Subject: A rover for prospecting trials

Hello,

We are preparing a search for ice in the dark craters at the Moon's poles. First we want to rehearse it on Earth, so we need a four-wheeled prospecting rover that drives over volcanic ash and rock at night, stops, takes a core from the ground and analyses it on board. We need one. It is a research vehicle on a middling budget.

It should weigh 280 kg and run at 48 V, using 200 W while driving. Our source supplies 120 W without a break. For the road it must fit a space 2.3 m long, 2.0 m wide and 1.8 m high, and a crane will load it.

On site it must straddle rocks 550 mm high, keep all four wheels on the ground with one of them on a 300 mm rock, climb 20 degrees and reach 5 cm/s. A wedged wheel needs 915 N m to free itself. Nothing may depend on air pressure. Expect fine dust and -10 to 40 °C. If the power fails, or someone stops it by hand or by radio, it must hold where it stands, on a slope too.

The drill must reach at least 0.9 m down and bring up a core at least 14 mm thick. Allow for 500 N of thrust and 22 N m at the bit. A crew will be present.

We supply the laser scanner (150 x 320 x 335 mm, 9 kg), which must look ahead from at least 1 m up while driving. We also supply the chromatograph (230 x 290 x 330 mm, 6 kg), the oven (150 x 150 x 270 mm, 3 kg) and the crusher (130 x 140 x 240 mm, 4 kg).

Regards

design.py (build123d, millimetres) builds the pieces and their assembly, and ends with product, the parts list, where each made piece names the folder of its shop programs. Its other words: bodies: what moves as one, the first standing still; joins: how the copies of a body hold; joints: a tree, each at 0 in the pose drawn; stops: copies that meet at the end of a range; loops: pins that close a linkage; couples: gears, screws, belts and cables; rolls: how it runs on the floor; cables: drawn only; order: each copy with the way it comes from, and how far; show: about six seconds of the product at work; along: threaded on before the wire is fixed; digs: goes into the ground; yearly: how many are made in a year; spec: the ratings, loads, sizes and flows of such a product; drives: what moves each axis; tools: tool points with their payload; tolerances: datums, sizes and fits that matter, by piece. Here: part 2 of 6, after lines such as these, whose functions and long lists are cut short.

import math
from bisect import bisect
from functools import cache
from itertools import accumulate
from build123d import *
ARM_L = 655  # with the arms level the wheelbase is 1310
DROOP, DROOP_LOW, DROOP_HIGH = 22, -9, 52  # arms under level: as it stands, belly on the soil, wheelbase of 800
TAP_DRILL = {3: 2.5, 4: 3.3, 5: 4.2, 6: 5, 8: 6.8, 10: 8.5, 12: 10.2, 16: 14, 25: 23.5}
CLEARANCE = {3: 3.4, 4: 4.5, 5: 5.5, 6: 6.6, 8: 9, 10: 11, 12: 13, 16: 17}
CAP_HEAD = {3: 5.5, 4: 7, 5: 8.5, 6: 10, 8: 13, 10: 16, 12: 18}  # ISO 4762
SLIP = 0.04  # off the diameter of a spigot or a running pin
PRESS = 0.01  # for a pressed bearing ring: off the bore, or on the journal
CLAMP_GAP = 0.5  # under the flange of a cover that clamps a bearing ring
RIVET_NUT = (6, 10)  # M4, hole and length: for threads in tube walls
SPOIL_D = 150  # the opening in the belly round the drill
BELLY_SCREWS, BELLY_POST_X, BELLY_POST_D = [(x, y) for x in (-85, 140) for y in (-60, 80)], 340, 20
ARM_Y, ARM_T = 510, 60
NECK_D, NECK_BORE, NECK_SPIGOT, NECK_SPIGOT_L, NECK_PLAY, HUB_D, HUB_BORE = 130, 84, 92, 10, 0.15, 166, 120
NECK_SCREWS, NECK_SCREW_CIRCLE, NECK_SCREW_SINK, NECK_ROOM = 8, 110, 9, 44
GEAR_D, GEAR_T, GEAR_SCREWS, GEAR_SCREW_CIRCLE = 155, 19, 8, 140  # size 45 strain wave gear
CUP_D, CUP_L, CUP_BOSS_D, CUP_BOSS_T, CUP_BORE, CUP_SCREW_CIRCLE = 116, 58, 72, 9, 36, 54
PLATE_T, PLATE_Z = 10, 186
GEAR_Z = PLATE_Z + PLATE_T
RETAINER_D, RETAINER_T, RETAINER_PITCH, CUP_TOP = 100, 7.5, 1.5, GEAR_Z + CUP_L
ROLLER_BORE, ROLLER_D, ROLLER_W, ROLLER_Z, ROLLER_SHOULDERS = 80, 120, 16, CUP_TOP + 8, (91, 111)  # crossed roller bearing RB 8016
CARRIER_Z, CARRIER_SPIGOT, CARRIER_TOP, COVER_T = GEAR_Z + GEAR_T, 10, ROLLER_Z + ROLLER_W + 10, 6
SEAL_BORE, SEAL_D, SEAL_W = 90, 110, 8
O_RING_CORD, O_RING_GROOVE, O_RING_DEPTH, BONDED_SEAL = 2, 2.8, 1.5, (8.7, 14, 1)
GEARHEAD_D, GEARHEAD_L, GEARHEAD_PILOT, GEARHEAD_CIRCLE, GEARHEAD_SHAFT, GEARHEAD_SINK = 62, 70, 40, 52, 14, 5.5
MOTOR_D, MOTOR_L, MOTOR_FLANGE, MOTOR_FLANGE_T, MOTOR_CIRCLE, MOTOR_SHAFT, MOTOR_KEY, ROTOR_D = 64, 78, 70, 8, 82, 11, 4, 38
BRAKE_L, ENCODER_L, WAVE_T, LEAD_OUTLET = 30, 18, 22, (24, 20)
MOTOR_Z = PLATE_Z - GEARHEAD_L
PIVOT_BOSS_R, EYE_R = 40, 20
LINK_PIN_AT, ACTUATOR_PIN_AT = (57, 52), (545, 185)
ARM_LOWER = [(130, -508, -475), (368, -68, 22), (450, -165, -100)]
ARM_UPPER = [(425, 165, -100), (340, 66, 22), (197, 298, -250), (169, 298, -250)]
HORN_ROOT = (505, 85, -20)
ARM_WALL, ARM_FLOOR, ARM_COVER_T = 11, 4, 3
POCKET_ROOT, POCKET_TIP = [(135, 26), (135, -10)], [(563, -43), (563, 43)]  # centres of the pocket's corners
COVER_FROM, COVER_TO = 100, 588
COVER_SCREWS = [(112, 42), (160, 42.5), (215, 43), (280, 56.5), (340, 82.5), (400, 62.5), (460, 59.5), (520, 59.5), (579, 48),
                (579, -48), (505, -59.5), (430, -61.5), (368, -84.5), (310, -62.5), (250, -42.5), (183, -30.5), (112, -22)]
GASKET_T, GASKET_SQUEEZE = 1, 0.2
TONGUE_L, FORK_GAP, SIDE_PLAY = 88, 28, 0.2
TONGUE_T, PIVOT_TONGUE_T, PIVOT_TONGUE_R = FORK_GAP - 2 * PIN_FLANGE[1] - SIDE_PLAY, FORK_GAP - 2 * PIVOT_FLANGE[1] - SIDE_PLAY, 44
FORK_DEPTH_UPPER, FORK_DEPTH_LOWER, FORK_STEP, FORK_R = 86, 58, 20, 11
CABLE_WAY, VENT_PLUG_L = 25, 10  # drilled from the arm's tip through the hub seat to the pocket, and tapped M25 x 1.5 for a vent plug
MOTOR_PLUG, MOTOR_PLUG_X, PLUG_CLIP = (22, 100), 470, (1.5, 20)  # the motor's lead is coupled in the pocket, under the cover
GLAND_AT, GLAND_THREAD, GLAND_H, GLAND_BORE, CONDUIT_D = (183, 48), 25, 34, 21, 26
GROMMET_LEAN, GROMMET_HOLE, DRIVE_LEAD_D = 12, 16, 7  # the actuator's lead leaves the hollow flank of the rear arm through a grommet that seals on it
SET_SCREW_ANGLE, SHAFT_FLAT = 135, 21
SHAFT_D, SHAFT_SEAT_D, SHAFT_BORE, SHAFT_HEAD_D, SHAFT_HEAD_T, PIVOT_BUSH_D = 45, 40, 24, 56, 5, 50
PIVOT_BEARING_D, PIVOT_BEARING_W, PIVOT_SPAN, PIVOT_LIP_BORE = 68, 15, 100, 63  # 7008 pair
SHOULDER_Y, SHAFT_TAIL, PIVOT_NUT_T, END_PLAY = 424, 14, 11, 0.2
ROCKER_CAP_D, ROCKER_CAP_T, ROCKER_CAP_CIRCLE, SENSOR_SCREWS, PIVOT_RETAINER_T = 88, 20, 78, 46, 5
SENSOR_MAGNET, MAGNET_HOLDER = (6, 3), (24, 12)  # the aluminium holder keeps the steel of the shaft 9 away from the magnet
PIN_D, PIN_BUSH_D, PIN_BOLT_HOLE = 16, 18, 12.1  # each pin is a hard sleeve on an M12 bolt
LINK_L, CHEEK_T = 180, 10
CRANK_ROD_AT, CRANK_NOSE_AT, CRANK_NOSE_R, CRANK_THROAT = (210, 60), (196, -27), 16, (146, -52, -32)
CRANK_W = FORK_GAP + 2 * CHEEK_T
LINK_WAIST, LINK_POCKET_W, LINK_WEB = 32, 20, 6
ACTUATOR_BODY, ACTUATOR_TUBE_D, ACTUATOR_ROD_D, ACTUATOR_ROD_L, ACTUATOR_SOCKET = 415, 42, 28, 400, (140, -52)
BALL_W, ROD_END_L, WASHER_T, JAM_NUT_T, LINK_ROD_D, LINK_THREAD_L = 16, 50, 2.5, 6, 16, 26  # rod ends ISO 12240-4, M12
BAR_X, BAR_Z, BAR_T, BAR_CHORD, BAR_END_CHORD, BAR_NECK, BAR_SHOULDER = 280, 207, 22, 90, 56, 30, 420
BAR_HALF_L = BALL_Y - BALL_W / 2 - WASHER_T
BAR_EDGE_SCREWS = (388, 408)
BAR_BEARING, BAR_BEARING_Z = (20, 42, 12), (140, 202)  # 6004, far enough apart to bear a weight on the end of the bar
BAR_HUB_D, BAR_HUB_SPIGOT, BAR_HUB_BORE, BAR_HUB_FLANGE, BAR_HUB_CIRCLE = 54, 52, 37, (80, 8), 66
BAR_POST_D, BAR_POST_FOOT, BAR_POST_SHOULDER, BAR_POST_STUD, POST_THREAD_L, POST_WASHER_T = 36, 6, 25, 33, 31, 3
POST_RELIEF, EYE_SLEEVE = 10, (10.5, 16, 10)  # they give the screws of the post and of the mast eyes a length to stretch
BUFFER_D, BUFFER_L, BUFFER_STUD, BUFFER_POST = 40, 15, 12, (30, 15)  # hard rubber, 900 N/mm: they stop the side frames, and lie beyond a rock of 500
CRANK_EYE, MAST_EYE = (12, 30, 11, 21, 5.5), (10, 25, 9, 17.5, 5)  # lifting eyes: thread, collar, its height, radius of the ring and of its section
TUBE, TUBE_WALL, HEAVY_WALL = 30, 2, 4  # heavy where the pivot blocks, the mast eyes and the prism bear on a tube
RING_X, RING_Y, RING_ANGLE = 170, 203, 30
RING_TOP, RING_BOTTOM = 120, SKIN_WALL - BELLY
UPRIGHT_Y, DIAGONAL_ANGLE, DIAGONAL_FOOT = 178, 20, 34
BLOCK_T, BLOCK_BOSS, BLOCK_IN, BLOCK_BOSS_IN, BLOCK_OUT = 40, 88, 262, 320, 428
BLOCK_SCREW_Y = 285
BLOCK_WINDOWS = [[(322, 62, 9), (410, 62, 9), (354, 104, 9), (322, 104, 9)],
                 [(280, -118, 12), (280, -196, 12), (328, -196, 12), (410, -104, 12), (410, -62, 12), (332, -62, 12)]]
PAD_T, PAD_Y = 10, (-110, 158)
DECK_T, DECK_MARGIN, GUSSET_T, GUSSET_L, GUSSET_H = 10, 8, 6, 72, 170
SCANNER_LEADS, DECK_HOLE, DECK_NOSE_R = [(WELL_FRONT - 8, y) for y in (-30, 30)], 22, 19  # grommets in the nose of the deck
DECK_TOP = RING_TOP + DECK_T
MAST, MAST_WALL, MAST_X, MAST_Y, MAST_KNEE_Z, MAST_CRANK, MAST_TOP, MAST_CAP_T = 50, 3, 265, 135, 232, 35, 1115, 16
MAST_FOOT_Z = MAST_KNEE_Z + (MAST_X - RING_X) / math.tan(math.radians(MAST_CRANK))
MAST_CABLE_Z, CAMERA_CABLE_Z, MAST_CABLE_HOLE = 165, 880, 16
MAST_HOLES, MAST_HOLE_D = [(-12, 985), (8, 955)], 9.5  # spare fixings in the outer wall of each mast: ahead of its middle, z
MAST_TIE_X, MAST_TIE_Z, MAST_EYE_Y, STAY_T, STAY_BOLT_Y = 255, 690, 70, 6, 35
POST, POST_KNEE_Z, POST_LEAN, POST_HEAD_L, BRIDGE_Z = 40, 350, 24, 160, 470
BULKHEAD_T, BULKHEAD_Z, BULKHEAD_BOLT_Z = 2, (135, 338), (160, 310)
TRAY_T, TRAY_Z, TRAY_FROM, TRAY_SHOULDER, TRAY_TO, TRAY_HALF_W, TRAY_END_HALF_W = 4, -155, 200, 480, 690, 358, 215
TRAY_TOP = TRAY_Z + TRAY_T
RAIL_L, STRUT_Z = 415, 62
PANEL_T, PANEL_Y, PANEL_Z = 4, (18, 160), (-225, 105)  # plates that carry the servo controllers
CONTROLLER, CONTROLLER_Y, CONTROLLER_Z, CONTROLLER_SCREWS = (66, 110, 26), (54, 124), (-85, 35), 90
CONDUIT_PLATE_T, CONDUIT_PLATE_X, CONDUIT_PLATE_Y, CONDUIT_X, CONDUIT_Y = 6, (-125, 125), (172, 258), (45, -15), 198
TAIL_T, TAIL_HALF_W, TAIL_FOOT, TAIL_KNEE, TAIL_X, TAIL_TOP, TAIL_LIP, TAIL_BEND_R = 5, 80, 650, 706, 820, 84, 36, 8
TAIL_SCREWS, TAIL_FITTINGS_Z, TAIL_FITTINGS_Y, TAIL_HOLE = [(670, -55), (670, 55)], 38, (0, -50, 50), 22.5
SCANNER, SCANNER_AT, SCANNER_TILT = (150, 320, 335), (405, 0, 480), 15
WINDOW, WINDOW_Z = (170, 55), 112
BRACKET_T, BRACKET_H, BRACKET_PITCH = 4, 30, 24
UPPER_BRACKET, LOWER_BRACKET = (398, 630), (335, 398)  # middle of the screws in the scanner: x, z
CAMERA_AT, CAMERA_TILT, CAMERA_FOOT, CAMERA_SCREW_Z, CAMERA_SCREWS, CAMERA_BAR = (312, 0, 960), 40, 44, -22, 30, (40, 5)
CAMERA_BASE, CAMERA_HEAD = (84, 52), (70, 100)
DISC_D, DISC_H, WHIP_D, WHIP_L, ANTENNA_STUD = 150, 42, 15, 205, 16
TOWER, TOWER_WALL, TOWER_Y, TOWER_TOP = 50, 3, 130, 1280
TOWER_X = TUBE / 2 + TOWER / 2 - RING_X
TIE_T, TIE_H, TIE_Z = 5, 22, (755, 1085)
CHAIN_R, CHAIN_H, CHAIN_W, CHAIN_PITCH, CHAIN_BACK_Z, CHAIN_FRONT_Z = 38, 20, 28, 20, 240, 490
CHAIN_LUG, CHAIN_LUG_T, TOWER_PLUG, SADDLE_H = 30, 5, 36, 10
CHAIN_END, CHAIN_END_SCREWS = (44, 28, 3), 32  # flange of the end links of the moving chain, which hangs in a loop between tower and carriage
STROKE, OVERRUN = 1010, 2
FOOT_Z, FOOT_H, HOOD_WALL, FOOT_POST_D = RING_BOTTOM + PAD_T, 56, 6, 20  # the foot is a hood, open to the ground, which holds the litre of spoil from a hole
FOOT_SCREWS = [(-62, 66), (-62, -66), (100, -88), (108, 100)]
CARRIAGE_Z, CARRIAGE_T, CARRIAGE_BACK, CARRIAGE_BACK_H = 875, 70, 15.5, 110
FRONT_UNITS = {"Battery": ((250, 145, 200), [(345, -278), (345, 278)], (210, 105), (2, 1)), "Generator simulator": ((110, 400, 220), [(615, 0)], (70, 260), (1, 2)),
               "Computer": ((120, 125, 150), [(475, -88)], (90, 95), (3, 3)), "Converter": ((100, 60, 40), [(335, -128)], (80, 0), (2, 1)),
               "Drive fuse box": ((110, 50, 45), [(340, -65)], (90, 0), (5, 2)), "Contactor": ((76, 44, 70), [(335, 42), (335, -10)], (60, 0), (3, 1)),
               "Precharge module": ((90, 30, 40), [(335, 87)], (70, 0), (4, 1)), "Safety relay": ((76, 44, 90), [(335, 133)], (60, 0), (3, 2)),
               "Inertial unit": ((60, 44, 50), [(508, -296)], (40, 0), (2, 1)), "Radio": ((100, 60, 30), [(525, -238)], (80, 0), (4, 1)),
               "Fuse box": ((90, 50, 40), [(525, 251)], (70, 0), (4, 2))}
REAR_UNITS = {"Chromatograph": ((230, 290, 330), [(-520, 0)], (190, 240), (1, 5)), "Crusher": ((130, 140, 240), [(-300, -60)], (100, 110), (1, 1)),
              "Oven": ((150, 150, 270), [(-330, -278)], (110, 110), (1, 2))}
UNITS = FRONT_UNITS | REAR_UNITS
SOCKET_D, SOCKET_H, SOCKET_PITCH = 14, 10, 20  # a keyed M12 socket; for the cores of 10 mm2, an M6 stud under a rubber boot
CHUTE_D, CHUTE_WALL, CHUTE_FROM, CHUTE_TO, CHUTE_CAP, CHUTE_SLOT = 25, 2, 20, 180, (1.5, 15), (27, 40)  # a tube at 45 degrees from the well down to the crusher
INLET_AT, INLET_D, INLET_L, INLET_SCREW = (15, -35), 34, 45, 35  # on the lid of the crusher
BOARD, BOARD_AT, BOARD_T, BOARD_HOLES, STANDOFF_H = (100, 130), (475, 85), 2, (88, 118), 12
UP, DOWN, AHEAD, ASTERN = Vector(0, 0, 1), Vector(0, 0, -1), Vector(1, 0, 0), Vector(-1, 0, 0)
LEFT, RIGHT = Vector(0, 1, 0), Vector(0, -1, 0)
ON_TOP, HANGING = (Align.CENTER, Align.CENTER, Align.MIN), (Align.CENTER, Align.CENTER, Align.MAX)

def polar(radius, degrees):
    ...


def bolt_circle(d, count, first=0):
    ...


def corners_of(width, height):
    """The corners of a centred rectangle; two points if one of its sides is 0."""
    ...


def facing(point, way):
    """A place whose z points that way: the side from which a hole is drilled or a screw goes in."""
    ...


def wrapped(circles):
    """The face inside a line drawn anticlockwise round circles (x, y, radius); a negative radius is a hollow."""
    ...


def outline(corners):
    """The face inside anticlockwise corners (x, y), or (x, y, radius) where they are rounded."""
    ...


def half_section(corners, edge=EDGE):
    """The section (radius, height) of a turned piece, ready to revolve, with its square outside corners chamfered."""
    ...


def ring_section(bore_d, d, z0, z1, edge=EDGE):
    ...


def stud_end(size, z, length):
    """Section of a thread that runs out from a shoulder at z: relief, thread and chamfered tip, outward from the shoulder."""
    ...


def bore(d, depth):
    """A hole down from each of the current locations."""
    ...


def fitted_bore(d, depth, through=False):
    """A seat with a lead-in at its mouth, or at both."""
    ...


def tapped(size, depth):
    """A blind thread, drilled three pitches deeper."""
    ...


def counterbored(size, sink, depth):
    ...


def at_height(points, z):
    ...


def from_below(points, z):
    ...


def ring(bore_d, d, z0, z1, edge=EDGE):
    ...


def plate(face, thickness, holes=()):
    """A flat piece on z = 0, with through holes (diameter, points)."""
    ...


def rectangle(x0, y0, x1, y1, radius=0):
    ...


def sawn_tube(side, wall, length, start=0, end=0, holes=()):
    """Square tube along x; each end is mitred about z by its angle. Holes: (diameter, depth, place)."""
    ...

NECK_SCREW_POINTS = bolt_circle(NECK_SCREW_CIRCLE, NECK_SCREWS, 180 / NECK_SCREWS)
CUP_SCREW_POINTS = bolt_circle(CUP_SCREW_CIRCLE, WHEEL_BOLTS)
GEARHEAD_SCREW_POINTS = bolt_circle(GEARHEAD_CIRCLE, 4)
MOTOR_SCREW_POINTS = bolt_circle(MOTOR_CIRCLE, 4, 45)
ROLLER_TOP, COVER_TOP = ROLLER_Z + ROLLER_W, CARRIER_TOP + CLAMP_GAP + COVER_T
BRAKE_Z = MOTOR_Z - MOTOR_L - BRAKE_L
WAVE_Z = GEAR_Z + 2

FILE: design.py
def make_bearing_retainer():
    """A ring nut that clamps the inner ring of the wheel bearing; it is turned with a pin spanner, and set with thread lock."""
    inside, outside, nose, back = ROLLER_BORE / 2, RETAINER_D / 2, ROLLER_SHOULDERS[0] / 2, ROLLER_Z - RETAINER_T
    with BuildPart() as part:
        revolve(half_section([(inside, back), (outside, back), (outside, ROLLER_Z - 1), (nose, ROLLER_Z - 1), (nose, ROLLER_Z), (inside, ROLLER_Z)], 0), Axis.Z)
        with from_below(bolt_circle(RETAINER_D - 9, 4), back):
            bore(4, 4)
    return part.part


def make_circular_spline():
    with BuildPart() as part:
        revolve(ring_section(CUP_D + 0.2, GEAR_D - SLIP, GEAR_Z, CARRIER_Z), Axis.Z)
        with at_height(bolt_circle(GEAR_SCREW_CIRCLE, 2 * GEAR_SCREWS), CARRIER_Z):  # every other hole is used
            bore(CLEARANCE[8], GEAR_T)
    return part.part


def make_flexspline():
    cup, boss = CUP_D / 2, CUP_TOP - CUP_BOSS_T
    with BuildPart() as part:
        revolve(half_section([(cup - 1, GEAR_Z + 1), (cup, GEAR_Z + 1), (cup, CUP_TOP - 1), (CUP_BOSS_D / 2, CUP_TOP - 1), (CUP_BOSS_D / 2, CUP_TOP), (CUP_BORE / 2, CUP_TOP),
                              (CUP_BORE / 2, boss), (CUP_BOSS_D / 2, boss), (CUP_BOSS_D / 2, CUP_TOP - 2), (cup - 1, CUP_TOP - 2)], 0), Axis.Z)
        with at_height(CUP_SCREW_POINTS, CUP_TOP):
            bore(CLEARANCE[10], CUP_BOSS_T)
    return part.part


def make_wave_generator():
    with BuildPart() as part:
        revolve(half_section([(GEARHEAD_SHAFT / 2, WAVE_Z), (CUP_D / 2 - 1.1, WAVE_Z), (CUP_D / 2 - 1.1, CARRIER_Z), (16, CARRIER_Z), (16, WAVE_Z + WAVE_T),
                              (GEARHEAD_SHAFT / 2, WAVE_Z + WAVE_T)]), Axis.Z)
        with Locations((GEARHEAD_SHAFT / 2, 0, WAVE_Z)):  # keyway DIN 6885, 5 wide
            Box(4.6, 5, WAVE_T, align=ON_TOP, mode=Mode.SUBTRACT)
    return part.part


def make_gearhead_case():
    with BuildPart() as part:
        revolve(half_section([(20, MOTOR_Z), (GEARHEAD_D / 2, MOTOR_Z), (GEARHEAD_D / 2, PLATE_Z), (GEARHEAD_PILOT / 2 - SLIP / 2, PLATE_Z), (GEARHEAD_PILOT / 2 - SLIP / 2, PLATE_Z + 3),
                              (9.05, PLATE_Z + 3), (9.05, PLATE_Z - 20), (20, PLATE_Z - 20)]), Axis.Z)
        with BuildSketch(Plane.XY.offset(MOTOR_Z)):
            RectangleRounded(MOTOR_FLANGE, MOTOR_FLANGE, 5)
            Circle(20, mode=Mode.SUBTRACT)
        extrude(amount=12)
        with at_height(GEARHEAD_SCREW_POINTS, PLATE_Z):
            bore(5, 10)
        with from_below(MOTOR_SCREW_POINTS, MOTOR_Z):
            bore(5, 12)
    return part.part


def make_gearhead_sun():
    with BuildPart() as part:
        revolve(half_section([(MOTOR_SHAFT / 2, MOTOR_Z + 5), (19.95, MOTOR_Z + 5), (19.95, MOTOR_Z + 26), (5, MOTOR_Z + 26), (5, MOTOR_Z + 38), (0, MOTOR_Z + 38),
                              (0, MOTOR_Z + 23), (MOTOR_SHAFT / 2, MOTOR_Z + 23)]), Axis.Z)
        with Locations((MOTOR_SHAFT / 2, 0, MOTOR_Z + 5)):  # keyway DIN 6885
            Box(3.6, MOTOR_KEY, 18, align=ON_TOP, mode=Mode.SUBTRACT)
    return part.part


def make_gearhead_output():
    top = WAVE_Z + WAVE_T - 0.5
    with BuildPart() as part:
        revolve(half_section([(5.1, MOTOR_Z + 26.1), (19.95, MOTOR_Z + 26.1), (19.95, PLATE_Z - 20.1), (9, PLATE_Z - 20.1), (9, WAVE_Z), (GEARHEAD_SHAFT / 2, WAVE_Z),
                              (GEARHEAD_SHAFT / 2, top), (0, top), (0, MOTOR_Z + 38.1), (5.1, MOTOR_Z + 38.1)]), Axis.Z)
        with Locations((GEARHEAD_SHAFT / 2, 0, WAVE_Z + 2)):
            Box(4, 5, WAVE_T - 5, align=ON_TOP)
        with Locations((0, 0, top)):
            bore(5, 13)
    return part.part


def make_motor_stator():
    tail, face = MOTOR_Z - MOTOR_L, MOTOR_Z - MOTOR_FLANGE_T
    journal, gap = MOTOR_SHAFT / 2 + 0.05, ROTOR_D / 2 + 0.5
    with BuildPart() as part:
        revolve(half_section([(journal, tail), (MOTOR_D / 2, tail), (MOTOR_D / 2, MOTOR_Z), (19.98, MOTOR_Z), (19.98, MOTOR_Z + 3), (journal, MOTOR_Z + 3), (journal, face - 3),
                              (gap, face - 3), (gap, tail + 11), (journal, tail + 11)]), Axis.Z)
        with BuildSketch(Plane.XY.offset(face)):
            RectangleRounded(MOTOR_FLANGE, MOTOR_FLANGE, 5)
            Circle(MOTOR_D / 2 - 1, mode=Mode.SUBTRACT)
        extrude(amount=MOTOR_FLANGE_T)
        with at_height(MOTOR_SCREW_POINTS, MOTOR_Z):
            bore(CLEARANCE[5], MOTOR_FLANGE_T)
    return part.part


def make_motor_rotor():
    low, high, shaft = MOTOR_Z - MOTOR_L + 11.1, MOTOR_Z - MOTOR_FLANGE_T - 3.1, MOTOR_SHAFT / 2
    with BuildPart() as part:
        revolve(half_section([(0, BRAKE_Z - 12), (shaft, BRAKE_Z - 12), (shaft, low), (ROTOR_D / 2, low), (ROTOR_D / 2, high), (shaft, high), (shaft, MOTOR_Z + 23), (0, MOTOR_Z + 23)]), Axis.Z)
        with Locations((shaft, 0, MOTOR_Z + 7)):
            Box(3, MOTOR_KEY, 14, align=ON_TOP)
    return part.part


def make_motor_brake():
    return ring(MOTOR_SHAFT + 0.2, MOTOR_D - 4, BRAKE_Z, BRAKE_Z + BRAKE_L)


def make_motor_encoder():
    back = BRAKE_Z - ENCODER_L
    with BuildPart() as part:
        revolve(half_section([(0, back), (28, back), (28, BRAKE_Z), (MOTOR_SHAFT / 2 + 0.1, BRAKE_Z), (MOTOR_SHAFT / 2 + 0.1, back + 5), (0, back + 5)]), Axis.Z)
        with Locations((0, 0, back)):  # angled outlet of the lead, in line with the cable way of the arm
            Box(*LEAD_OUTLET, back + (ARM_T + LEAD_OUTLET[1]) / 2, align=HANGING)
    return part.part


def make_shaft_seal():
    top = COVER_TOP
    with BuildPart() as part:
        revolve(half_section([(SEAL_D / 2, top - SEAL_W), (SEAL_D / 2, top), (SEAL_BORE / 2, top), (SEAL_BORE / 2, top - 6), (SEAL_BORE / 2 + 3, top - 6), (SEAL_BORE / 2 + 3, top - 2),
                              (SEAL_D / 2 - 2, top - 2), (SEAL_D / 2 - 2, top - SEAL_W)]), Axis.Z)
    return part.part


def o_ring(seat_d):
    with BuildPart() as part:
        Torus(seat_d / 2 - O_RING_DEPTH + O_RING_CORD / 2, O_RING_CORD / 2)
    return part.part


def make_motor_plug():
    """A coupled pair, along x."""
    d, length = MOTOR_PLUG
    half = [(length / 2, 0), (length / 2, 7.5), (length / 2 - 12, d / 2 - 1), (PLUG_CLIP[1], d / 2 - 1), (PLUG_CLIP[1], d / 2)]
    with BuildPart() as part:
        revolve(outline(half + [(-x, r) for x, r in half[::-1]]), Axis.X)
    return part.part


def make_plug_clip():
    """About the axis of the plug; its adhesive foot lies on the floor of the pocket."""
    r, (wall, length), floor = MOTOR_PLUG[0] / 2, PLUG_CLIP, ARM_FLOOR - ARM_T / 2
    with BuildPart() as part:
        with BuildSketch(Plane.YZ):
            Circle(r + wall)
            with Locations((0, floor)):
                Rectangle(2 * (r + wall), wall, align=(Align.CENTER, Align.MIN))
                Rectangle(wall, -floor, align=(Align.CENTER, Align.MIN))
            Circle(r, mode=Mode.SUBTRACT)
            Rectangle(2 * r - 2, 2 * r, align=(Align.CENTER, Align.MIN), mode=Mode.SUBTRACT)
        extrude(amount=length / 2, both=True)
    return part.part


# ================================================================ ARMS (about their middle plane; the cover lies on +z)
HUB_CIRCLE = (ARM_L, 0, NECK_D / 2)
ARM_ROOT = [(*LINK_PIN_AT, EYE_R), (0, 0, PIVOT_BOSS_R)]
ARM_OUTLINE = [*ARM_ROOT, *ARM_LOWER, HUB_CIRCLE, *ARM_UPPER]
COVER_SEAT = ARM_T / 2 - ARM_COVER_T - GASKET_T + GASKET_SQUEEZE
*FLANK_CENTRE, FLANK_R = ARM_UPPER[2]
GROMMET_WAY = (*polar(1, 90 + GROMMET_LEAN), 0)
GROMMET_SEAT = facing(FLANK_CENTRE, GROMMET_WAY) * Pos(0, 0, FLANK_R + 0.2)  # square to the flank, on which the rim of its lip rests


def arm_between(x0, x1):
    return wrapped(ARM_OUTLINE) & rectangle(x0, -ARM_L, x1, ARM_L)


def arm_pocket():
    inset = lambda circles: [(x, y, r - ARM_WALL) for x, y, r in circles]
    corner = lambda points: [(x, y, ARM_WALL) for x, y in points]
    return wrapped([*corner(POCKET_ROOT), *inset(ARM_LOWER), *corner(POCKET_TIP), *inset(ARM_UPPER[:-1])])


def hollow_arm():
    """Pocket, cover seat, hub seat and cable ways, which both arms share."""
    top, tip = Plane.XY.offset(ARM_T / 2), ARM_L + NECK_D / 2
    extrude(top * arm_pocket(), ARM_T - ARM_FLOOR, dir=DOWN, mode=Mode.SUBTRACT)
    extrude(top * rectangle(COVER_FROM - 0.3, -ARM_L, COVER_TO + 0.3, ARM_L), ARM_T / 2 - COVER_SEAT, dir=DOWN, mode=Mode.SUBTRACT)
    with Locations((ARM_L, 0, ARM_T / 2)):
        fitted_bore(NECK_SPIGOT, NECK_ROOM)
    with Locations(facing((tip, 0, 0), AHEAD)):
        bore(TAP_DRILL[CABLE_WAY], tip - POCKET_TIP[0][0])
        bore(CABLE_WAY, NECK_D / 2)
    with from_below([(ARM_L + x, y) for x, y in NECK_SCREW_POINTS], -ARM_T / 2):
        counterbored(8, NECK_SCREW_SINK, ARM_T)
    with at_height(COVER_SCREWS, COVER_SEAT):
        tapped(4, 10)
    with Locations(facing(GLAND_AT, (0, 1, 0))):  # M25 x 1.5 for the conduit gland
        bore(GLAND_THREAD, ARM_WALL + 2)


@cache
def make_right_front_arm():
    with BuildPart() as part:
        extrude(wrapped(ARM_OUTLINE), ARM_T / 2, both=True)
        hollow_arm()
        for depth, way in ((FORK_DEPTH_UPPER, 1), (FORK_DEPTH_LOWER, -1)):
            slot = Plane.XZ.offset(-FORK_STEP) * rectangle(-ARM_T, -FORK_GAP / 2, depth, FORK_GAP / 2, FORK_R)
            extrude(slot, 2 * ARM_T, dir=(0, way, 0), mode=Mode.SUBTRACT)
        with Locations((0, 0, ARM_T / 2)):
            fitted_bore(PIVOT_BUSH_D, ARM_T, through=True)
        with at_height([LINK_PIN_AT], ARM_T / 2):
            bore(PIN_BOLT_HOLE, ARM_T)
    return part.part


@cache
def make_left_rear_arm():
    with BuildPart() as part:
        extrude(wrapped([*ARM_ROOT, *ARM_LOWER, HUB_CIRCLE, (*ACTUATOR_PIN_AT, EYE_R), HORN_ROOT, *ARM_UPPER]), TONGUE_T / 2, both=True)
        extrude(arm_between(TONGUE_L, 2 * ARM_L), ARM_T / 2, both=True)
        hollow_arm()
        with Locations(*[facing((0, 0, side * ARM_T / 2), UP * side) for side in (-1, 1)]):  # room for the flanges of the fork's bushes
            bore(2 * PIVOT_TONGUE_R, (ARM_T - PIVOT_TONGUE_T) / 2)
        with Locations((0, 0, PIVOT_TONGUE_T / 2)):
            fitted_bore(SHAFT_D, PIVOT_TONGUE_T, through=True)
        with at_height([LINK_PIN_AT, ACTUATOR_PIN_AT], TONGUE_T / 2):
            fitted_bore(PIN_BUSH_D, TONGUE_T, through=True)
        with Locations(facing(polar(PIVOT_BOSS_R, SET_SCREW_ANGLE), polar(1, SET_SCREW_ANGLE))):
            bore(10, PIVOT_BOSS_R - SHAFT_FLAT)
        with Locations(GROMMET_SEAT):
            bore(GROMMET_HOLE, 2 * ARM_WALL)
    return part.part


def make_left_front_arm():
    with BuildPart() as part:
        add(make_right_front_arm())
        mirror(about=Plane.XY, mode=Mode.REPLACE)
    return part.part


def make_right_rear_arm():
    with BuildPart() as part:
        add(make_left_rear_arm())
        mirror(about=Plane.XY, mode=Mode.REPLACE)
    return part.part


def make_arm_cover():
    return plate(arm_between(COVER_FROM, COVER_TO), ARM_COVER_T, [(CLEARANCE[4], COVER_SCREWS)])


def make_arm_gasket():
    return plate(arm_between(COVER_FROM, COVER_TO) - arm_pocket(), GASKET_T, [(CLEARANCE[4], COVER_SCREWS)])


def make_vent_plug():
    with BuildPart() as part:
        revolve(half_section([*shank(CABLE_WAY, VENT_PLUG_L), (0, 0)], 0), Axis.Z)
        extrude(hex_socket(0, 12), 5, dir=DOWN, mode=Mode.SUBTRACT)
    return part.part


# ================================================================ PIVOTS AND LINKAGE
def kite(droop):
    """Where the front arm's pin lies (x, z) at that droop, and how the links lean from level."""
    pin = Vector(LINK_PIN_AT).rotate(Axis.Z, -droop)
    return pin, math.degrees(math.acos(pin.X / LINK_L))


def on_crank(point, droop=DROOP):
    pin, lean = kite(droop)
    return Vector(-pin.X, pin.Y) + Vector(point).rotate(Axis.Z, lean)


def actuator_foot(droop=DROOP):
    foot = Vector(ACTUATOR_PIN_AT).rotate(Axis.Z, -droop)
    return Vector(-foot.X, foot.Y)


def actuator_length(droop):
    return (on_crank(CRANK_ROD_AT, droop) - actuator_foot(droop)).length


SHAFT_HEAD_Z = ARM_Y + ARM_T / 2 + END_PLAY - SHOULDER_Y
ROCKER_CAP_POINTS = bolt_circle(ROCKER_CAP_CIRCLE, 4, 45)
SENSOR_POINTS = bolt_circle(SENSOR_SCREWS, 2)
END_LINK_L = (Vector(BAR_X, BAR_Z) - on_crank(CRANK_NOSE_AT)).length
LINK_ROD_L = round(END_LINK_L - 2 * (ROD_END_L + JAM_NUT_T + 5))  # between the shoulders; 5 at each end is for levelling the body


def make_pivot_shaft():
    seat, shank, top, tail = SHAFT_SEAT_D / 2, (SHAFT_D - SLIP) / 2, SHAFT_HEAD_Z + SHAFT_HEAD_T, -PIVOT_SPAN - SHAFT_TAIL
    with BuildPart() as part:
        revolve(half_section([(0, tail), (seat - 1.1, tail), (seat, tail + 1.1), (seat, -PIVOT_SPAN - 1.1), (seat - 1.1, -PIVOT_SPAN), (seat - 1.1, -PIVOT_SPAN + 3),  # M40 x 1.5
                              (seat, -PIVOT_SPAN + 3), (seat, 0), (shank, 0), (shank, SHAFT_HEAD_Z), (SHAFT_HEAD_D / 2, SHAFT_HEAD_Z), (SHAFT_HEAD_D / 2, top), (0, top)]), Axis.Z)
        with Locations((0, 0, top)):
            bore(SHAFT_BORE, 90)
        with from_below([(0, 0)], tail):
            bore(*MAGNET_HOLDER)
        with Locations((SHAFT_FLAT, 0, ARM_Y - SHOULDER_Y)):
            Box(5, SHAFT_D, 14, align=(Align.MIN, Align.CENTER, Align.CENTER), mode=Mode.SUBTRACT)
    return part.part


def make_magnet_holder():
    (d, length), (pocket, depth) = MAGNET_HOLDER, SENSOR_MAGNET
    with BuildPart() as part:
        revolve(half_section([(0, -length), (d / 2 - 0.05, -length), (d / 2 - 0.05, 0), (0, 0)]), Axis.Z)
        bore(pocket + 0.1, depth)
    return part.part


def make_pivot_sleeve():
    return ring(SHAFT_D + 0.1, 52, 0, ARM_Y - ARM_T / 2 - END_PLAY - SHOULDER_Y)


# The matched bearings stand back to back; both spacers are ground together to one length, which gives them their preload
SPACER_L, OUTER_SPACER_BORE = PIVOT_SPAN - 2 * PIVOT_BEARING_W, PIVOT_BEARING_D - 8


def make_inner_spacer():
    """Its land runs 0.2 clear inside the outer spacer, and so holds it in line until the shaft comes."""
    inside, end, land, step = SHAFT_SEAT_D / 2 + 0.05, SHAFT_SEAT_D / 2 + 4, OUTER_SPACER_BORE / 2 - 0.2, 20
    with BuildPart() as part:
        revolve(half_section([(inside, 0), (end, 0), (end, step), (land, step), (land, SPACER_L - step), (end, SPACER_L - step), (end, SPACER_L), (inside, SPACER_L)]), Axis.Z)
    return part.part


def make_outer_spacer():
    return ring(OUTER_SPACER_BORE, PIVOT_BEARING_D - 0.1, 0, SPACER_L)


def make_pivot_retainer():
    """Its flange, on z = 0, stands clear of the block, so that the spigot clamps both outer rings."""
    inside, spigot, reach = PIVOT_LIP_BORE / 2 - 1, (PIVOT_BEARING_D - 0.1) / 2, BLOCK_OUT + CLAMP_GAP - SHOULDER_Y
    with BuildPart() as part:
        revolve(half_section([(inside, -reach), (spigot, -reach), (spigot, 0), (ROCKER_CAP_D / 2, 0), (ROCKER_CAP_D / 2, PIVOT_RETAINER_T), (inside, PIVOT_RETAINER_T)]), Axis.Z)
        with at_height(ROCKER_CAP_POINTS, PIVOT_RETAINER_T):
            bore(CLEARANCE[4], PIVOT_RETAINER_T)
    return part.part


def make_rocker_cap():
    """It is piloted in the lip of the block, covers the nut and carries the angle sensor."""
    spigot, inside, reach, room = (PIVOT_LIP_BORE - 0.1) / 2, PIVOT_LIP_BORE / 2 - 1.8, 3, SHAFT_TAIL - 2
    with BuildPart() as part:
        revolve(half_section([(inside, -reach), (spigot, -reach), (spigot, 0), (ROCKER_CAP_D / 2, 0), (ROCKER_CAP_D / 2, ROCKER_CAP_T), (8, ROCKER_CAP_T), (8, room), (inside, room)]), Axis.Z)
        with at_height(ROCKER_CAP_POINTS, ROCKER_CAP_T):
            bore(CLEARANCE[4], ROCKER_CAP_T)
        with at_height(SENSOR_POINTS, ROCKER_CAP_T):
            bore(4, ROCKER_CAP_T - room)
    return part.part


def make_rocker_sensor():
    with BuildPart() as part:
        with BuildSketch():
            SlotCenterToCenter(SENSOR_SCREWS, 14)
        extrude(amount=3)
        Cylinder(17, 16, align=ON_TOP)
        Cylinder(7.9, 8, align=HANGING)
        with at_height(SENSOR_POINTS, 3):
            bore(CLEARANCE[4], 3)
    return part.part


def make_lock_nut(size=SHAFT_SEAT_D, d=58, face=50, height=PIVOT_NUT_T):
    with BuildPart() as part:
        revolve(half_section([(size / 2, 0), (face / 2, 0), (d / 2, 1.5), (d / 2, height), (size / 2, height)], 0), Axis.Z)
        with PolarLocations(d / 2, 4):
            Box(d / 12, d / 9, height, align=ON_TOP, mode=Mode.SUBTRACT)
    return part.part


def flanged_bush(bore_d, d, flange, overall):
    """The flange stands on z = 0, the sleeve goes down into its eye."""
    flange_d, flange_t = flange
    with BuildPart() as part:
        revolve(half_section([(bore_d / 2, flange_t - overall), (d / 2, flange_t - overall), (d / 2, 0), (flange_d / 2, 0), (flange_d / 2, flange_t), (bore_d / 2, flange_t)], 0), Axis.Z)
    return part.part


def make_pin_sleeve():
    return ring(PIN_BOLT_HOLE, PIN_D - SLIP, 0, FORK_GAP, 0.3)


def make_crank_cheek():
    face = wrapped([(0, 0, EYE_R), CRANK_THROAT, (*CRANK_NOSE_AT, CRANK_NOSE_R), (*CRANK_ROD_AT, EYE_R)])
    return plate(face, CHEEK_T, [(PIN_BOLT_HOLE, [(0, 0), (LINK_L, 0), CRANK_ROD_AT, CRANK_NOSE_AT])])


def make_front_link():
    hollow = 200
    waist = LINK_WAIST / 2 + hollow
    with BuildPart() as part:
        extrude(wrapped([(0, 0, EYE_R), (65, -waist, -hollow), (LINK_L - 65, -waist, -hollow), (LINK_L, 0, EYE_R), (LINK_L - 65, waist, -hollow), (65, waist, -hollow)]), TONGUE_T / 2, both=True)
        for side in (-1, 1):
            with BuildSketch(Plane.XY.offset(side * LINK_WEB / 2)):
                with Locations((LINK_L / 2, 0)):
                    SlotOverall(LINK_L - 2 * EYE_R - 4, LINK_POCKET_W)
            extrude(amount=side * TONGUE_T, mode=Mode.SUBTRACT)
        with at_height([(0, 0), (LINK_L, 0)], TONGUE_T / 2):
            fitted_bore(PIN_BUSH_D, TONGUE_T, through=True)
    return part.part


def make_actuator_case():
    """From its foot pin along x: clevis, the housing of motor and gears, and the tube."""
    shut, out = (actuator_length(droop) - ACTUATOR_ROD_L for droop in (DROOP_LOW, DROOP_HIGH))
    tube, rod = ACTUATOR_TUBE_D / 2, ACTUATOR_ROD_D / 2 + 0.05
    with BuildPart() as part:
        extrude(outline([(30, -82, 4), (140, -82, 12), (140, 34, 8), (30, 34, 4)]), 32, both=True)
        fillet(part.edges().group_by(Axis.Z)[0] + part.edges().group_by(Axis.Z)[-1], 3)
        extrude(wrapped([(0, 0, EYE_R), (32, -26, 0), (32, 26, 0)]), CRANK_W / 2, both=True)
        with Locations((30, 0, 0)):
            Box(60, 60, FORK_GAP, align=(Align.MAX, Align.CENTER, Align.CENTER), mode=Mode.SUBTRACT)
        Cylinder(PIN_BOLT_HOLE / 2, CRANK_W, mode=Mode.SUBTRACT)
        revolve(outline([(140, 0), (ACTUATOR_BODY, 0), (ACTUATOR_BODY, tube + 2), (ACTUATOR_BODY - 14, tube + 2), (ACTUATOR_BODY - 14, tube), (158, tube), (158, 27), (140, 27)]), Axis.X)
        revolve(outline([(shut, 0), (ACTUATOR_BODY, 0), (ACTUATOR_BODY, rod), (out + 15, rod), (out + 15, 17.05), (shut, 17.05)]), Axis.X, mode=Mode.SUBTRACT)
        with Locations(facing((*ACTUATOR_SOCKET, 0), AHEAD)):
            Cylinder(SOCKET_D / 2, SOCKET_H, align=ON_TOP)
    return part.part


def make_actuator_rod():
    """From its eye back along x to the nut that runs in the tube."""
    rod = ACTUATOR_ROD_D / 2
    with BuildPart() as part:
        revolve(outline([(-ACTUATOR_ROD_L, 0), (-15, 0), (-15, 11), (-30, 11), (-30, rod), (15 - ACTUATOR_ROD_L, rod), (15 - ACTUATOR_ROD_L, 17), (-ACTUATOR_ROD_L, 17)]), Axis.X)
        Cylinder(EYE_R - 2, FORK_GAP - 0.2)
        Cylinder(PIN_D / 2, FORK_GAP, mode=Mode.SUBTRACT)
    return part.part


def make_rod_end_ball():
    with BuildPart() as part:
        Sphere(11.1)
        Box(30, 30, BALL_W, mode=Mode.INTERSECT)
        Cylinder(6, BALL_W, mode=Mode.SUBTRACT)
    return part.part


def make_rod_end():
    with BuildPart() as part:
        Cylinder(16, 12)
        revolve(outline([(13, 0), (ROD_END_L, 0), (ROD_END_L, 11), (ROD_END_L - 7, 11), (ROD_END_L - 7, 8.7), (20, 8.7), (13, 5.5)]), Axis.X)
        Sphere(11.15, mode=Mode.SUBTRACT)
        with Locations(facing((ROD_END_L, 0, 0), (1, 0, 0))):
            bore(12, 22)
    return part.part


def make_link_rod():
    half = LINK_ROD_L / 2
    with BuildPart() as part:
        revolve(half_section([*stud_end(12, -half, -LINK_THREAD_L)[::-1], (LINK_ROD_D / 2, -half), (LINK_ROD_D / 2, half), *stud_end(12, half, LINK_THREAD_L)]), Axis.Z)
    return part.part


BAR_TAPER = (BAR_CHORD - BAR_END_CHORD) / 2 / BAR_SHOULDER
BAR_HUB_POINTS = bolt_circle(BAR_HUB_CIRCLE, 4, 45)
BAR_EDGE_SEATS = [facing((side * x, BAR_TAPER * x - BAR_CHORD / 2, 0), (side * BAR_TAPER, -1, 0)) for side in (-1, 1) for x in BAR_EDGE_SCREWS]
BAR_BEARING_TOP = BAR_BEARING_Z[1] + BAR_BEARING[2]
BAR_POST_H = BAR_BEARING_TOP - CLAMP_GAP - DECK_TOP


def make_differencing_bar():
    half = [(0, BAR_CHORD / 2, 400), (BAR_SHOULDER, BAR_END_CHORD / 2, 30), (BAR_HALF_L, BAR_NECK / 2, 3)]
    quarter = [(-x, -y, r) for x, y, r in half[:0:-1]] + [(x, -y, r) for x, y, r in half]
    with BuildPart() as part:
        extrude(outline(quarter + [(-x, -y, r) for x, y, r in quarter]), BAR_T / 2, both=True)
        for side in (-1, 1):
            for x0, x1 in ((45, 205), (215, 375)):
                y0, y1 = (BAR_CHORD / 2 - BAR_TAPER * x - 6 for x in (x0, x1))
                pocket = outline([(side * x, side * y, 9) for x, y in ((x0, -y0), (x1, -y1), (x1, y1), (x0, y0))])
                extrude(Plane.XY.offset(BAR_T / 2 - 4) * pocket, BAR_T, dir=DOWN, mode=Mode.SUBTRACT)
            with Locations(facing((side * BAR_HALF_L, 0, 0), (side, 0, 0))):
                tapped(12, 25)
        with from_below([(0, 0)], -BAR_T / 2):
            fitted_bore(BAR_HUB_SPIGOT, BAR_T)
        with from_below(BAR_HUB_POINTS, -BAR_T / 2):
            tapped(6, 14)
        with Locations(*BAR_EDGE_SEATS):
            tapped(5, 12)
    return part.part


def make_bar_hub():
    """z is 0 on the underside of the bar. Each bearing is pressed in against its own shoulder."""
    (flange, thickness), seat, spigot = BAR_HUB_FLANGE, (BAR_BEARING[1] - PRESS) / 2, (BAR_HUB_SPIGOT - 0.1) / 2
    lower, upper = (z - BAR_Z + BAR_T / 2 for z in BAR_BEARING_Z)
    foot, shoulder = lower - 2, lower + BAR_BEARING[2]
    with BuildPart() as part:
        revolve(half_section([(seat, foot), (BAR_HUB_D / 2, foot), (BAR_HUB_D / 2, -thickness), (flange / 2, -thickness), (flange / 2, 0), (spigot, 0), (spigot, BAR_T), (seat, BAR_T),
                              (seat, upper), (BAR_HUB_BORE / 2, upper), (BAR_HUB_BORE / 2, shoulder), (seat, shoulder)]), Axis.Z)
        with at_height(BAR_HUB_POINTS, 0):
            bore(CLEARANCE[6], thickness)
    return part.part


def make_bar_post():
    """The washer on its end clamps both inner rings, and the sleeve between them, against its shoulder."""
    shoulder, journal = BAR_BEARING_Z[0] - DECK_TOP, BAR_BEARING[0] / 2
    with BuildPart() as part:
        revolve(half_section([*stud_end(16, 0, -BAR_POST_STUD)[::-1], (BAR_POST_D / 2, 0), (BAR_POST_D / 2, BAR_POST_FOOT), (BAR_POST_SHOULDER / 2, BAR_POST_FOOT),
                              (BAR_POST_SHOULDER / 2, shoulder), (journal, shoulder), (journal, BAR_POST_H), (0, BAR_POST_H)]), Axis.Z)
        with Locations((0, 0, BAR_POST_H)):
            tapped(10, POST_THREAD_L)
            bore(CLEARANCE[10], POST_RELIEF)
    return part.part


def make_post_sleeve():
    """It is faced to the distance between the shoulders of the hub."""
    return ring(BAR_BEARING[0] + 0.1, BAR_POST_SHOULDER, 0, BAR_BEARING_Z[1] - BAR_BEARING_Z[0] - BAR_BEARING[2])


def make_post_washer():
    return ring(CLEARANCE[10], BAR_POST_SHOULDER - 1, 0, POST_WASHER_T)


def make_buffer_post():
    d, length = BUFFER_POST
    with BuildPart() as part:
        Cylinder(d / 2, length, align=ON_TOP)
        with Locations((0, 0, length)):
            bore(8, length)
    return part.part


def make_buffer():
    with BuildPart() as part:
        Cylinder(BUFFER_D / 2, BUFFER_L, align=ON_TOP)
        fillet(part.edges().group_by(Axis.Z)[-1], 3)
        Cylinder(4, BUFFER_STUD, align=HANGING)
    return part.part


# The rover is hoisted on four legs from a spreader beam: the centre of mass lies between the two eyes on the cranks and the two on the mast tie
def eye_nut(size, collar_d, collar_h, radius, section):
    with BuildPart() as part:
        Cylinder(collar_d / 2, collar_h, align=ON_TOP)
        with Locations((0, 0, collar_h + radius - 4)):
            Torus(radius, section, rotation=(90, 0, 0))
        with Locations((0, 0, collar_h + 7)):
            bore(size, collar_h + 7)
    return part.part


def make_conduit_gland():
    with BuildPart() as part:
        with BuildSketch():
            RegularPolygon(14.5, 6, major_radius=False)
        extrude(amount=8)
        revolve(half_section([(0, -8), (GLAND_THREAD / 2, -8), (GLAND_THREAD / 2, 8), (15.5, 10), (15.5, GLAND_H), (0, GLAND_H)]), Axis.Z)
        with Locations((0, 0, GLAND_H)):
            bore(GLAND_BORE, GLAND_H + 8)
            bore(CONDUIT_D, 15)
    return part.part


def make_grommet(hole, lead=None):
    """It closes on that lead, or else leaves room for several."""
    inside = lead / 2 if lead else hole / 2 - 2
    with BuildPart() as part:
        revolve(half_section([(inside, -8), (hole / 2, -8), (hole / 2, 0), (hole / 2 + 2, 0), (hole / 2 + 2, 3), (inside, 3)]), Axis.Z)
    return part.part


# ================================================================ CHASSIS
RING_TIP = (BLOCK_T / 2, RING_Y + (RING_X - BLOCK_T / 2) * math.tan(math.radians(RING_ANGLE)))
UPRIGHT_FOOT, UPRIGHT_L = RING_BOTTOM + TUBE, RING_TOP - RING_BOTTOM - 2 * TUBE
TRUSS_FACE = RING_X + TUBE / 2
MAST_GAP, POST_GAP = 2 * MAST_Y - MAST, 2 * UPRIGHT_Y - POST
BRACKET_SPOTS = (-BRACKET_PITCH / 2, BRACKET_PITCH / 2)
CHAIN_SCREW_Z = {-1: CHAIN_BACK_Z - CHAIN_LUG / 2, 1: CHAIN_FRONT_Z - CHAIN_LUG / 2}
CHAIN_END_POINTS = corners_of(CHAIN_END_SCREWS, 0)
LOOP_Z = [CARRIAGE_Z + CARRIAGE_T - CHAIN_END[1] / 2 - drop for drop in (STROKE / 2, 0)]  # end links of the moving chain: the one on the tower stands at half stroke
INLET = Pos(*INLET_AT, UNITS["Crusher"][0][2]) * Rot(0, 45, 0)  # on the crusher; z points up the chute
CHUTE = Pos(*UNITS["Crusher"][1][0], TRAY_TOP) * INLET
CONTROLLER_POINTS = [(y, z) for y in CONTROLLER_Y for z in CONTROLLER_Z]
CONTROLLER_FEET = corners_of(0, CONTROLLER_SCREWS)

CONTROLLER_SCREW_POINTS = [(y + dy, z + dz) for y, z in CONTROLLER_POINTS for dy, dz in CONTROLLER_FEET]
BOARD_POINTS = [(BOARD_AT[0] + x, BOARD_AT[1] + y) for x, y in corners_of(*BOARD_HOLES)]


def unit_screws(units):
    return [(x + dx, y + dy) for _, places, spread, _ in units.values() for x, y in places for dx, dy in corners_of(*spread)]


def make_pivot_block():
    """x runs outward and y up. The bearing bore, H7, opens outward, and is finished from outside after welding; the retainer clamps both outer rings against its inner lip."""
    boss = BLOCK_BOSS / 2
    with BuildPart() as part:
        extrude(outline([(BLOCK_IN, RING_BOTTOM), (312, RING_BOTTOM), (BLOCK_OUT, -110, 20), (BLOCK_OUT, 70, 20), (360, RING_TOP, 20), (BLOCK_IN, RING_TOP), (BLOCK_IN, 85),
                         (BLOCK_BOSS_IN, 56, 12), (BLOCK_BOSS_IN, -56, 12), (BLOCK_IN, -110, 20)]), BLOCK_T / 2, both=True)
        extrude(rectangle(BLOCK_BOSS_IN, -boss, BLOCK_OUT, boss), boss, both=True)
        for window in BLOCK_WINDOWS:
            extrude(outline(window), BLOCK_T, both=True, mode=Mode.SUBTRACT)
        with Locations(facing((BLOCK_OUT, 0, 0), AHEAD)):
            fitted_bore(PIVOT_BEARING_D, BLOCK_OUT - SHOULDER_Y + PIVOT_SPAN)
            bore(PIVOT_LIP_BORE, BLOCK_OUT - BLOCK_BOSS_IN)
        with Locations(*[facing((x, y, z), way) for x, way in ((BLOCK_BOSS_IN, ASTERN), (BLOCK_OUT, AHEAD)) for y, z in ROCKER_CAP_POINTS]):
            tapped(4, 12)
        with Locations(facing((BLOCK_SCREW_Y, RING_BOTTOM, 0), (0, -1, 0))):
            tapped(6, 14)
    return part.part


def bolt_way(size, side, wall, place):
    """Holes across a tube: the head of a screw passes the wall at place and bears inside the other, so that the tube isn't crushed."""
    return [(CAP_HEAD[size] + 1, wall, place), (CLEARANCE[size], side, place)]


def make_cross_tube():
    return sawn_tube(TUBE, TUBE_WALL, 2 * RING_Y, RING_ANGLE, -RING_ANGLE)


def make_corner_tube():
    return sawn_tube(TUBE, HEAVY_WALL, math.dist((RING_X, RING_Y), RING_TIP), RING_ANGLE, -RING_ANGLE)


def make_upright():
    return sawn_tube(TUBE, TUBE_WALL, UPRIGHT_L)


def make_diagonal():
    return sawn_tube(TUBE, TUBE_WALL, UPRIGHT_L / math.cos(math.radians(DIAGONAL_ANGLE)), DIAGONAL_ANGLE, DIAGONAL_ANGLE)


def make_tray_rail():
    return sawn_tube(TUBE, TUBE_WALL, RAIL_L)


def make_tray_strut():
    return sawn_tube(TUBE, TUBE_WALL, (STRUT_Z - TRAY_TOP) * math.sqrt(2), -45, 45)


def make_belly_post():
    with BuildPart() as part:
        Cylinder(BELLY_POST_D / 2, TRAY_Z - TUBE - RING_BOTTOM, align=ON_TOP)
        with from_below([(0, 0)], 0):
            tapped(6, 14)
    return part.part


def tray_outline():
    half = [(TRAY_FROM, TRAY_HALF_W, 15), (TRAY_SHOULDER, TRAY_HALF_W, 30), (TRAY_TO, TRAY_END_HALF_W, 30)]
    return outline([(x, -y, r) for x, y, r in half] + half[::-1])


def make_front_tray():
    return plate(tray_outline(), TRAY_T, [(CLEARANCE[5], unit_screws(FRONT_UNITS)), (4.2, BOARD_POINTS)])


def make_rear_tray():
    return plate(tray_outline(), TRAY_T, [(CLEARANCE[5], [(-x, -y) for x, y in unit_screws(REAR_UNITS)] + TAIL_SCREWS)])


def make_controller_plate():
    return plate(rectangle(PANEL_Y[0], PANEL_Z[0], PANEL_Y[1], PANEL_Z[1], 5), PANEL_T, [(CLEARANCE[4], CONTROLLER_SCREW_POINTS)])


def make_drill_pad():
    half = RING_X - TUBE / 2
    return plate(rectangle(-half, PAD_Y[0], half, PAD_Y[1]), PAD_T, [(SPOIL_D, [(0, 0)]), (8, FOOT_SCREWS), (6, BELLY_SCREWS)])


def make_deck():
    back, front, side = RING_X - MAST / 2 - DECK_MARGIN, RING_X + MAST / 2 + DECK_MARGIN, MAST_Y + MAST / 2 + DECK_MARGIN
    face = wrapped([(back + 5, 5 - side, 5), (front - 5, 5 - side, 5), *[(*lead, DECK_NOSE_R) for lead in SCANNER_LEADS], (front - 5, side - 5, 5), (back + 5, side - 5, 5)])
    return plate(face, DECK_T, [(16.2, [(BAR_X, 0)]), (DECK_HOLE, SCANNER_LEADS)])


def make_gusset():
    return plate(outline([(0, 0), (0, -GUSSET_H), (10, -GUSSET_H), (GUSSET_L, -10), (GUSSET_L, 0)]), GUSSET_T)


def make_conduit_plate():
    face = rectangle(CONDUIT_PLATE_X[0], CONDUIT_PLATE_Y[0], CONDUIT_PLATE_X[1], CONDUIT_PLATE_Y[1], 8)
    return plate(face, CONDUIT_PLATE_T, [(GLAND_THREAD, [(x, CONDUIT_Y) for x in CONDUIT_X])])  # M25 x 1.5


def make_mast_leg():
    holes = [(MAST_CABLE_HOLE, MAST_WALL, facing((MAST_CABLE_Z - DECK_TOP, -MAST / 2, 0), (0, -1, 0)))]
    return sawn_tube(MAST, MAST_WALL, MAST_KNEE_Z - DECK_TOP, 0, -MAST_CRANK / 2, holes)


def make_mast_knee():
    return sawn_tube(MAST, MAST_WALL, (MAST_X - RING_X) / math.sin(math.radians(MAST_CRANK)), MAST_CRANK / 2, MAST_CRANK / 2)


def mast(inward):
    holes = [hole for _, z in (LOWER_BRACKET, UPPER_BRACKET) for y in BRACKET_SPOTS for hole in bolt_way(5, MAST, MAST_WALL, facing((z - MAST_FOOT_Z, y, inward * MAST / 2), UP * inward))]
    holes += [(MAST_CABLE_HOLE, MAST_WALL, facing((CAMERA_CABLE_Z - MAST_FOOT_Z, -MAST / 2, 0), (0, -1, 0)))]
    holes += [(MAST_HOLE_D, MAST_WALL, facing((z - MAST_FOOT_Z, y, -inward * MAST / 2), DOWN * inward)) for y, z in MAST_HOLES]
    return sawn_tube(MAST, MAST_WALL, MAST_TOP - MAST_CAP_T - MAST_FOOT_Z, -MAST_CRANK / 2, 0, holes)


def make_right_mast():
    return mast(1)


def make_left_mast():
    return mast(-1)


def make_mast_cap():
    return plate(rectangle(-MAST / 2, -MAST / 2, MAST / 2, MAST / 2, 2), MAST_CAP_T, [(16, [(0, 0)])])


def make_mast_tie():
    bolts = [(size, MAST_GAP / 2 + side * y) for size, y in ((6, STAY_BOLT_Y), (MAST_EYE[0], MAST_EYE_Y)) for side in (-1, 1)]
    return sawn_tube(TUBE, HEAVY_WALL, MAST_GAP, holes=[hole for size, x in bolts for hole in bolt_way(size, TUBE, HEAVY_WALL, facing((x, 0, -TUBE / 2), DOWN))])


def make_camera_bar():
    width, thickness = CAMERA_BAR
    return plate(rectangle(-MAST_GAP / 2, -width / 2, MAST_GAP / 2, width / 2), thickness, [(CLEARANCE[5], corners_of(CAMERA_SCREWS, 0))])


def make_rear_post():
    holes = [hole for z in BULKHEAD_BOLT_Z for hole in bolt_way(5, POST, TUBE_WALL, facing((z - RING_TOP, -POST / 2, 0), RIGHT))]
    return sawn_tube(POST, TUBE_WALL, POST_KNEE_Z - RING_TOP, 0, -POST_LEAN / 2, holes)


def make_post_head():
    return sawn_tube(POST, TUBE_WALL, POST_HEAD_L, POST_LEAN / 2)


def make_post_plug():
    inside = POST - 2 * TUBE_WALL
    with BuildPart() as part:
        extrude(rectangle(-POST / 2, -POST / 2, POST / 2, POST / 2, 2), 3, dir=UP)
        Box(inside, inside, 12, align=HANGING)
        Box(inside - 4, inside - 4, 12, align=HANGING, mode=Mode.SUBTRACT)
    return part.part


def make_bridge():
    return sawn_tube(TUBE, HEAVY_WALL, POST_GAP, holes=bolt_way(8, TUBE, HEAVY_WALL, facing((POST_GAP / 2, 0, -TUBE / 2), DOWN)))


def make_bulkhead():
    """x runs to the right. The sample chute passes it at a slant."""
    half, (width, height), mouth = UPRIGHT_Y + POST / 2, CHUTE_SLOT, CHUTE.position
    y, z = -mouth.Y, mouth.Z - (RING_X + (POST + BULKHEAD_T) / 2) - mouth.X
    face = rectangle(-half, BULKHEAD_Z[0], half, BULKHEAD_Z[1], 6) - rectangle(y - width / 2, z - height / 2, y + width / 2, z + height / 2, 12)
    return plate(face, BULKHEAD_T, [(CLEARANCE[5], [(y, z) for y in (-UPRIGHT_Y, UPRIGHT_Y) for z in BULKHEAD_BOLT_Z])])


def make_tower():
    nuts = [(z, way, 0) for way, z in CHAIN_SCREW_Z.items()] + [(LOOP_Z[0], 1, across) for across, _ in CHAIN_END_POINTS]
    return sawn_tube(TOWER, TOWER_WALL, TOWER_TOP - FOOT_Z, holes=[(RIVET_NUT[0], TOWER_WALL, facing((z - FOOT_Z, way * TOWER / 2, across), (0, way, 0))) for z, way, across in nuts])


def make_tower_tie():
    return plate(rectangle(TOWER_X - TOWER / 2 + 6, -TIE_H / 2, MAST_X - MAST / 2, TIE_H / 2), TIE_T)


TAIL_RISE = TAIL_X - TAIL_KNEE  # the slope stands at 45 degrees


def make_tail_panel():
    """x runs astern from the middle of the body, z up from the tray."""
    t, inner, outer, top = TAIL_T, TAIL_BEND_R, TAIL_BEND_R + TAIL_T, TAIL_TOP - TRAY_TOP
    skew = t * math.tan(math.radians(22.5))
    section = outline([(TAIL_FOOT, 0), (TAIL_KNEE, 0, outer), (TAIL_X, TAIL_RISE, outer), (TAIL_X, top, outer), (TAIL_X - TAIL_LIP, top), (TAIL_X - TAIL_LIP, top - t),
                       (TAIL_X - t, top - t, inner), (TAIL_X - t, TAIL_RISE + skew, inner), (TAIL_KNEE - skew, t, inner), (TAIL_FOOT, t)])
    with BuildPart() as part:
        extrude(Plane.XZ * section, TAIL_HALF_W, both=True)
        with at_height(TAIL_SCREWS, t):
            bore(CLEARANCE[5], t)
        with Locations(*[facing((TAIL_X, y, TAIL_FITTINGS_Z - TRAY_TOP), (1, 0, 0)) for y in TAIL_FITTINGS_Y]):
            bore(TAIL_HOLE, t)
    return part.part


# ================================================================ MAST EQUIPMENT
SCANNER_PLACE = Pos(SCANNER_AT) * Rot(0, SCANNER_TILT, 0)
SCANNER_SCREWS = [(x + dx, z) for x, z in (LOWER_BRACKET, UPPER_BRACKET) for dx in BRACKET_SPOTS]
SCANNER_HOLES = [(SCANNER_PLACE.inverse() * Pos(x, side * SCANNER[1] / 2, z)).position for side in (-1, 1) for x, z in SCANNER_SCREWS]
SCANNER_SOCKETS = [(-48, y, -SCANNER[2] / 2) for y in (-70, -30, 30, 70)]
CAMERA_SOCKET = (-CAMERA_HEAD[0] / 2 + 1, 0, -70)


def make_scanner():
    depth, width, height = SCANNER
    with BuildPart() as part:
        Box(depth, width, height)
        fillet(part.edges(), 4)
        for x in (depth / 2 - 12, 11 - depth / 2):  # seams of the lid and the back
            with BuildSketch(Plane.YZ.offset(x)):
                Rectangle(width + 2, height + 2)
                RectangleRounded(width - 2, height - 2, 3, mode=Mode.SUBTRACT)
            extrude(amount=1, mode=Mode.SUBTRACT)
        with BuildSketch(Plane.YZ.offset(depth / 2)):
            with Locations((0, WINDOW_Z)):
                RectangleRounded(*WINDOW, 3)
        extrude(amount=-4, mode=Mode.SUBTRACT)
        with Locations(*[facing(p, (0, p.Y, 0)) for p in SCANNER_HOLES]):
            bore(5, 10)
        with Locations(*SCANNER_SOCKETS):
            Cylinder(10, 2 * SOCKET_H, align=HANGING)
    return part.part


def make_scanner_window():
    return plate(rectangle(-WINDOW[0] / 2, -WINDOW[1] / 2, WINDOW[0] / 2, WINDOW[1] / 2, 3), 3)


def scanner_bracket(reach):
    end = BRACKET_PITCH / 2 + 10
    return plate(rectangle(-end, -BRACKET_H / 2, reach + end, BRACKET_H / 2, 4), BRACKET_T, [(CLEARANCE[5], [(x + dx, 0) for x in (0, reach) for dx in BRACKET_SPOTS])])


def make_upper_bracket():
    return scanner_bracket(UPPER_BRACKET[0] - MAST_X)


def make_lower_bracket():
    return scanner_bracket(LOWER_BRACKET[0] - MAST_X)


def make_camera_head():
    r, length = CAMERA_HEAD[0] / 2, CAMERA_HEAD[1]
    with BuildPart() as part:
        revolve(half_section([(0, 3 - length), (r - 9, 3 - length), (r - 7, -length), (r, -length), (r, -56), (r - 1.5, -56), (r - 1.5, -52), (r, -52), (r, 0), (0, 0)], 1), Axis.Z)
        with Locations((0, 0, CAMERA_SCREW_Z)):
            Box(CAMERA_FOOT, CAMERA_SCREWS + 14, CAMERA_BAR[0] - 6, align=(Align.MAX, Align.CENTER, Align.CENTER))
        with Locations(*[facing((-CAMERA_FOOT, y, CAMERA_SCREW_Z), (-1, 0, 0)) for y, _ in corners_of(CAMERA_SCREWS, 0)]):
            bore(5, 9)
        with Locations(facing(CAMERA_SOCKET, (-1, 0, 0))):
            Cylinder(SOCKET_D / 2, SOCKET_H, align=ON_TOP)
    return part.part


def make_camera_base():
    with BuildPart() as part:
        Cylinder(CAMERA_BASE[0] / 2, CAMERA_BASE[1], align=ON_TOP)
        fillet(part.edges().group_by(Axis.Z)[-1], 6)
    return part.part


def make_disc_antenna():
    r = DISC_D / 2
    with BuildPart() as part:
        revolve(Plane.XZ * outline([(0, -ANTENNA_STUD), (8, -ANTENNA_STUD), (8, 0), (22, 0), (30, 12), (r, DISC_H - 20, 3), (r, DISC_H - 9, 4), (r - 40, DISC_H, 60), (0, DISC_H)]), Axis.Z)
    return part.part
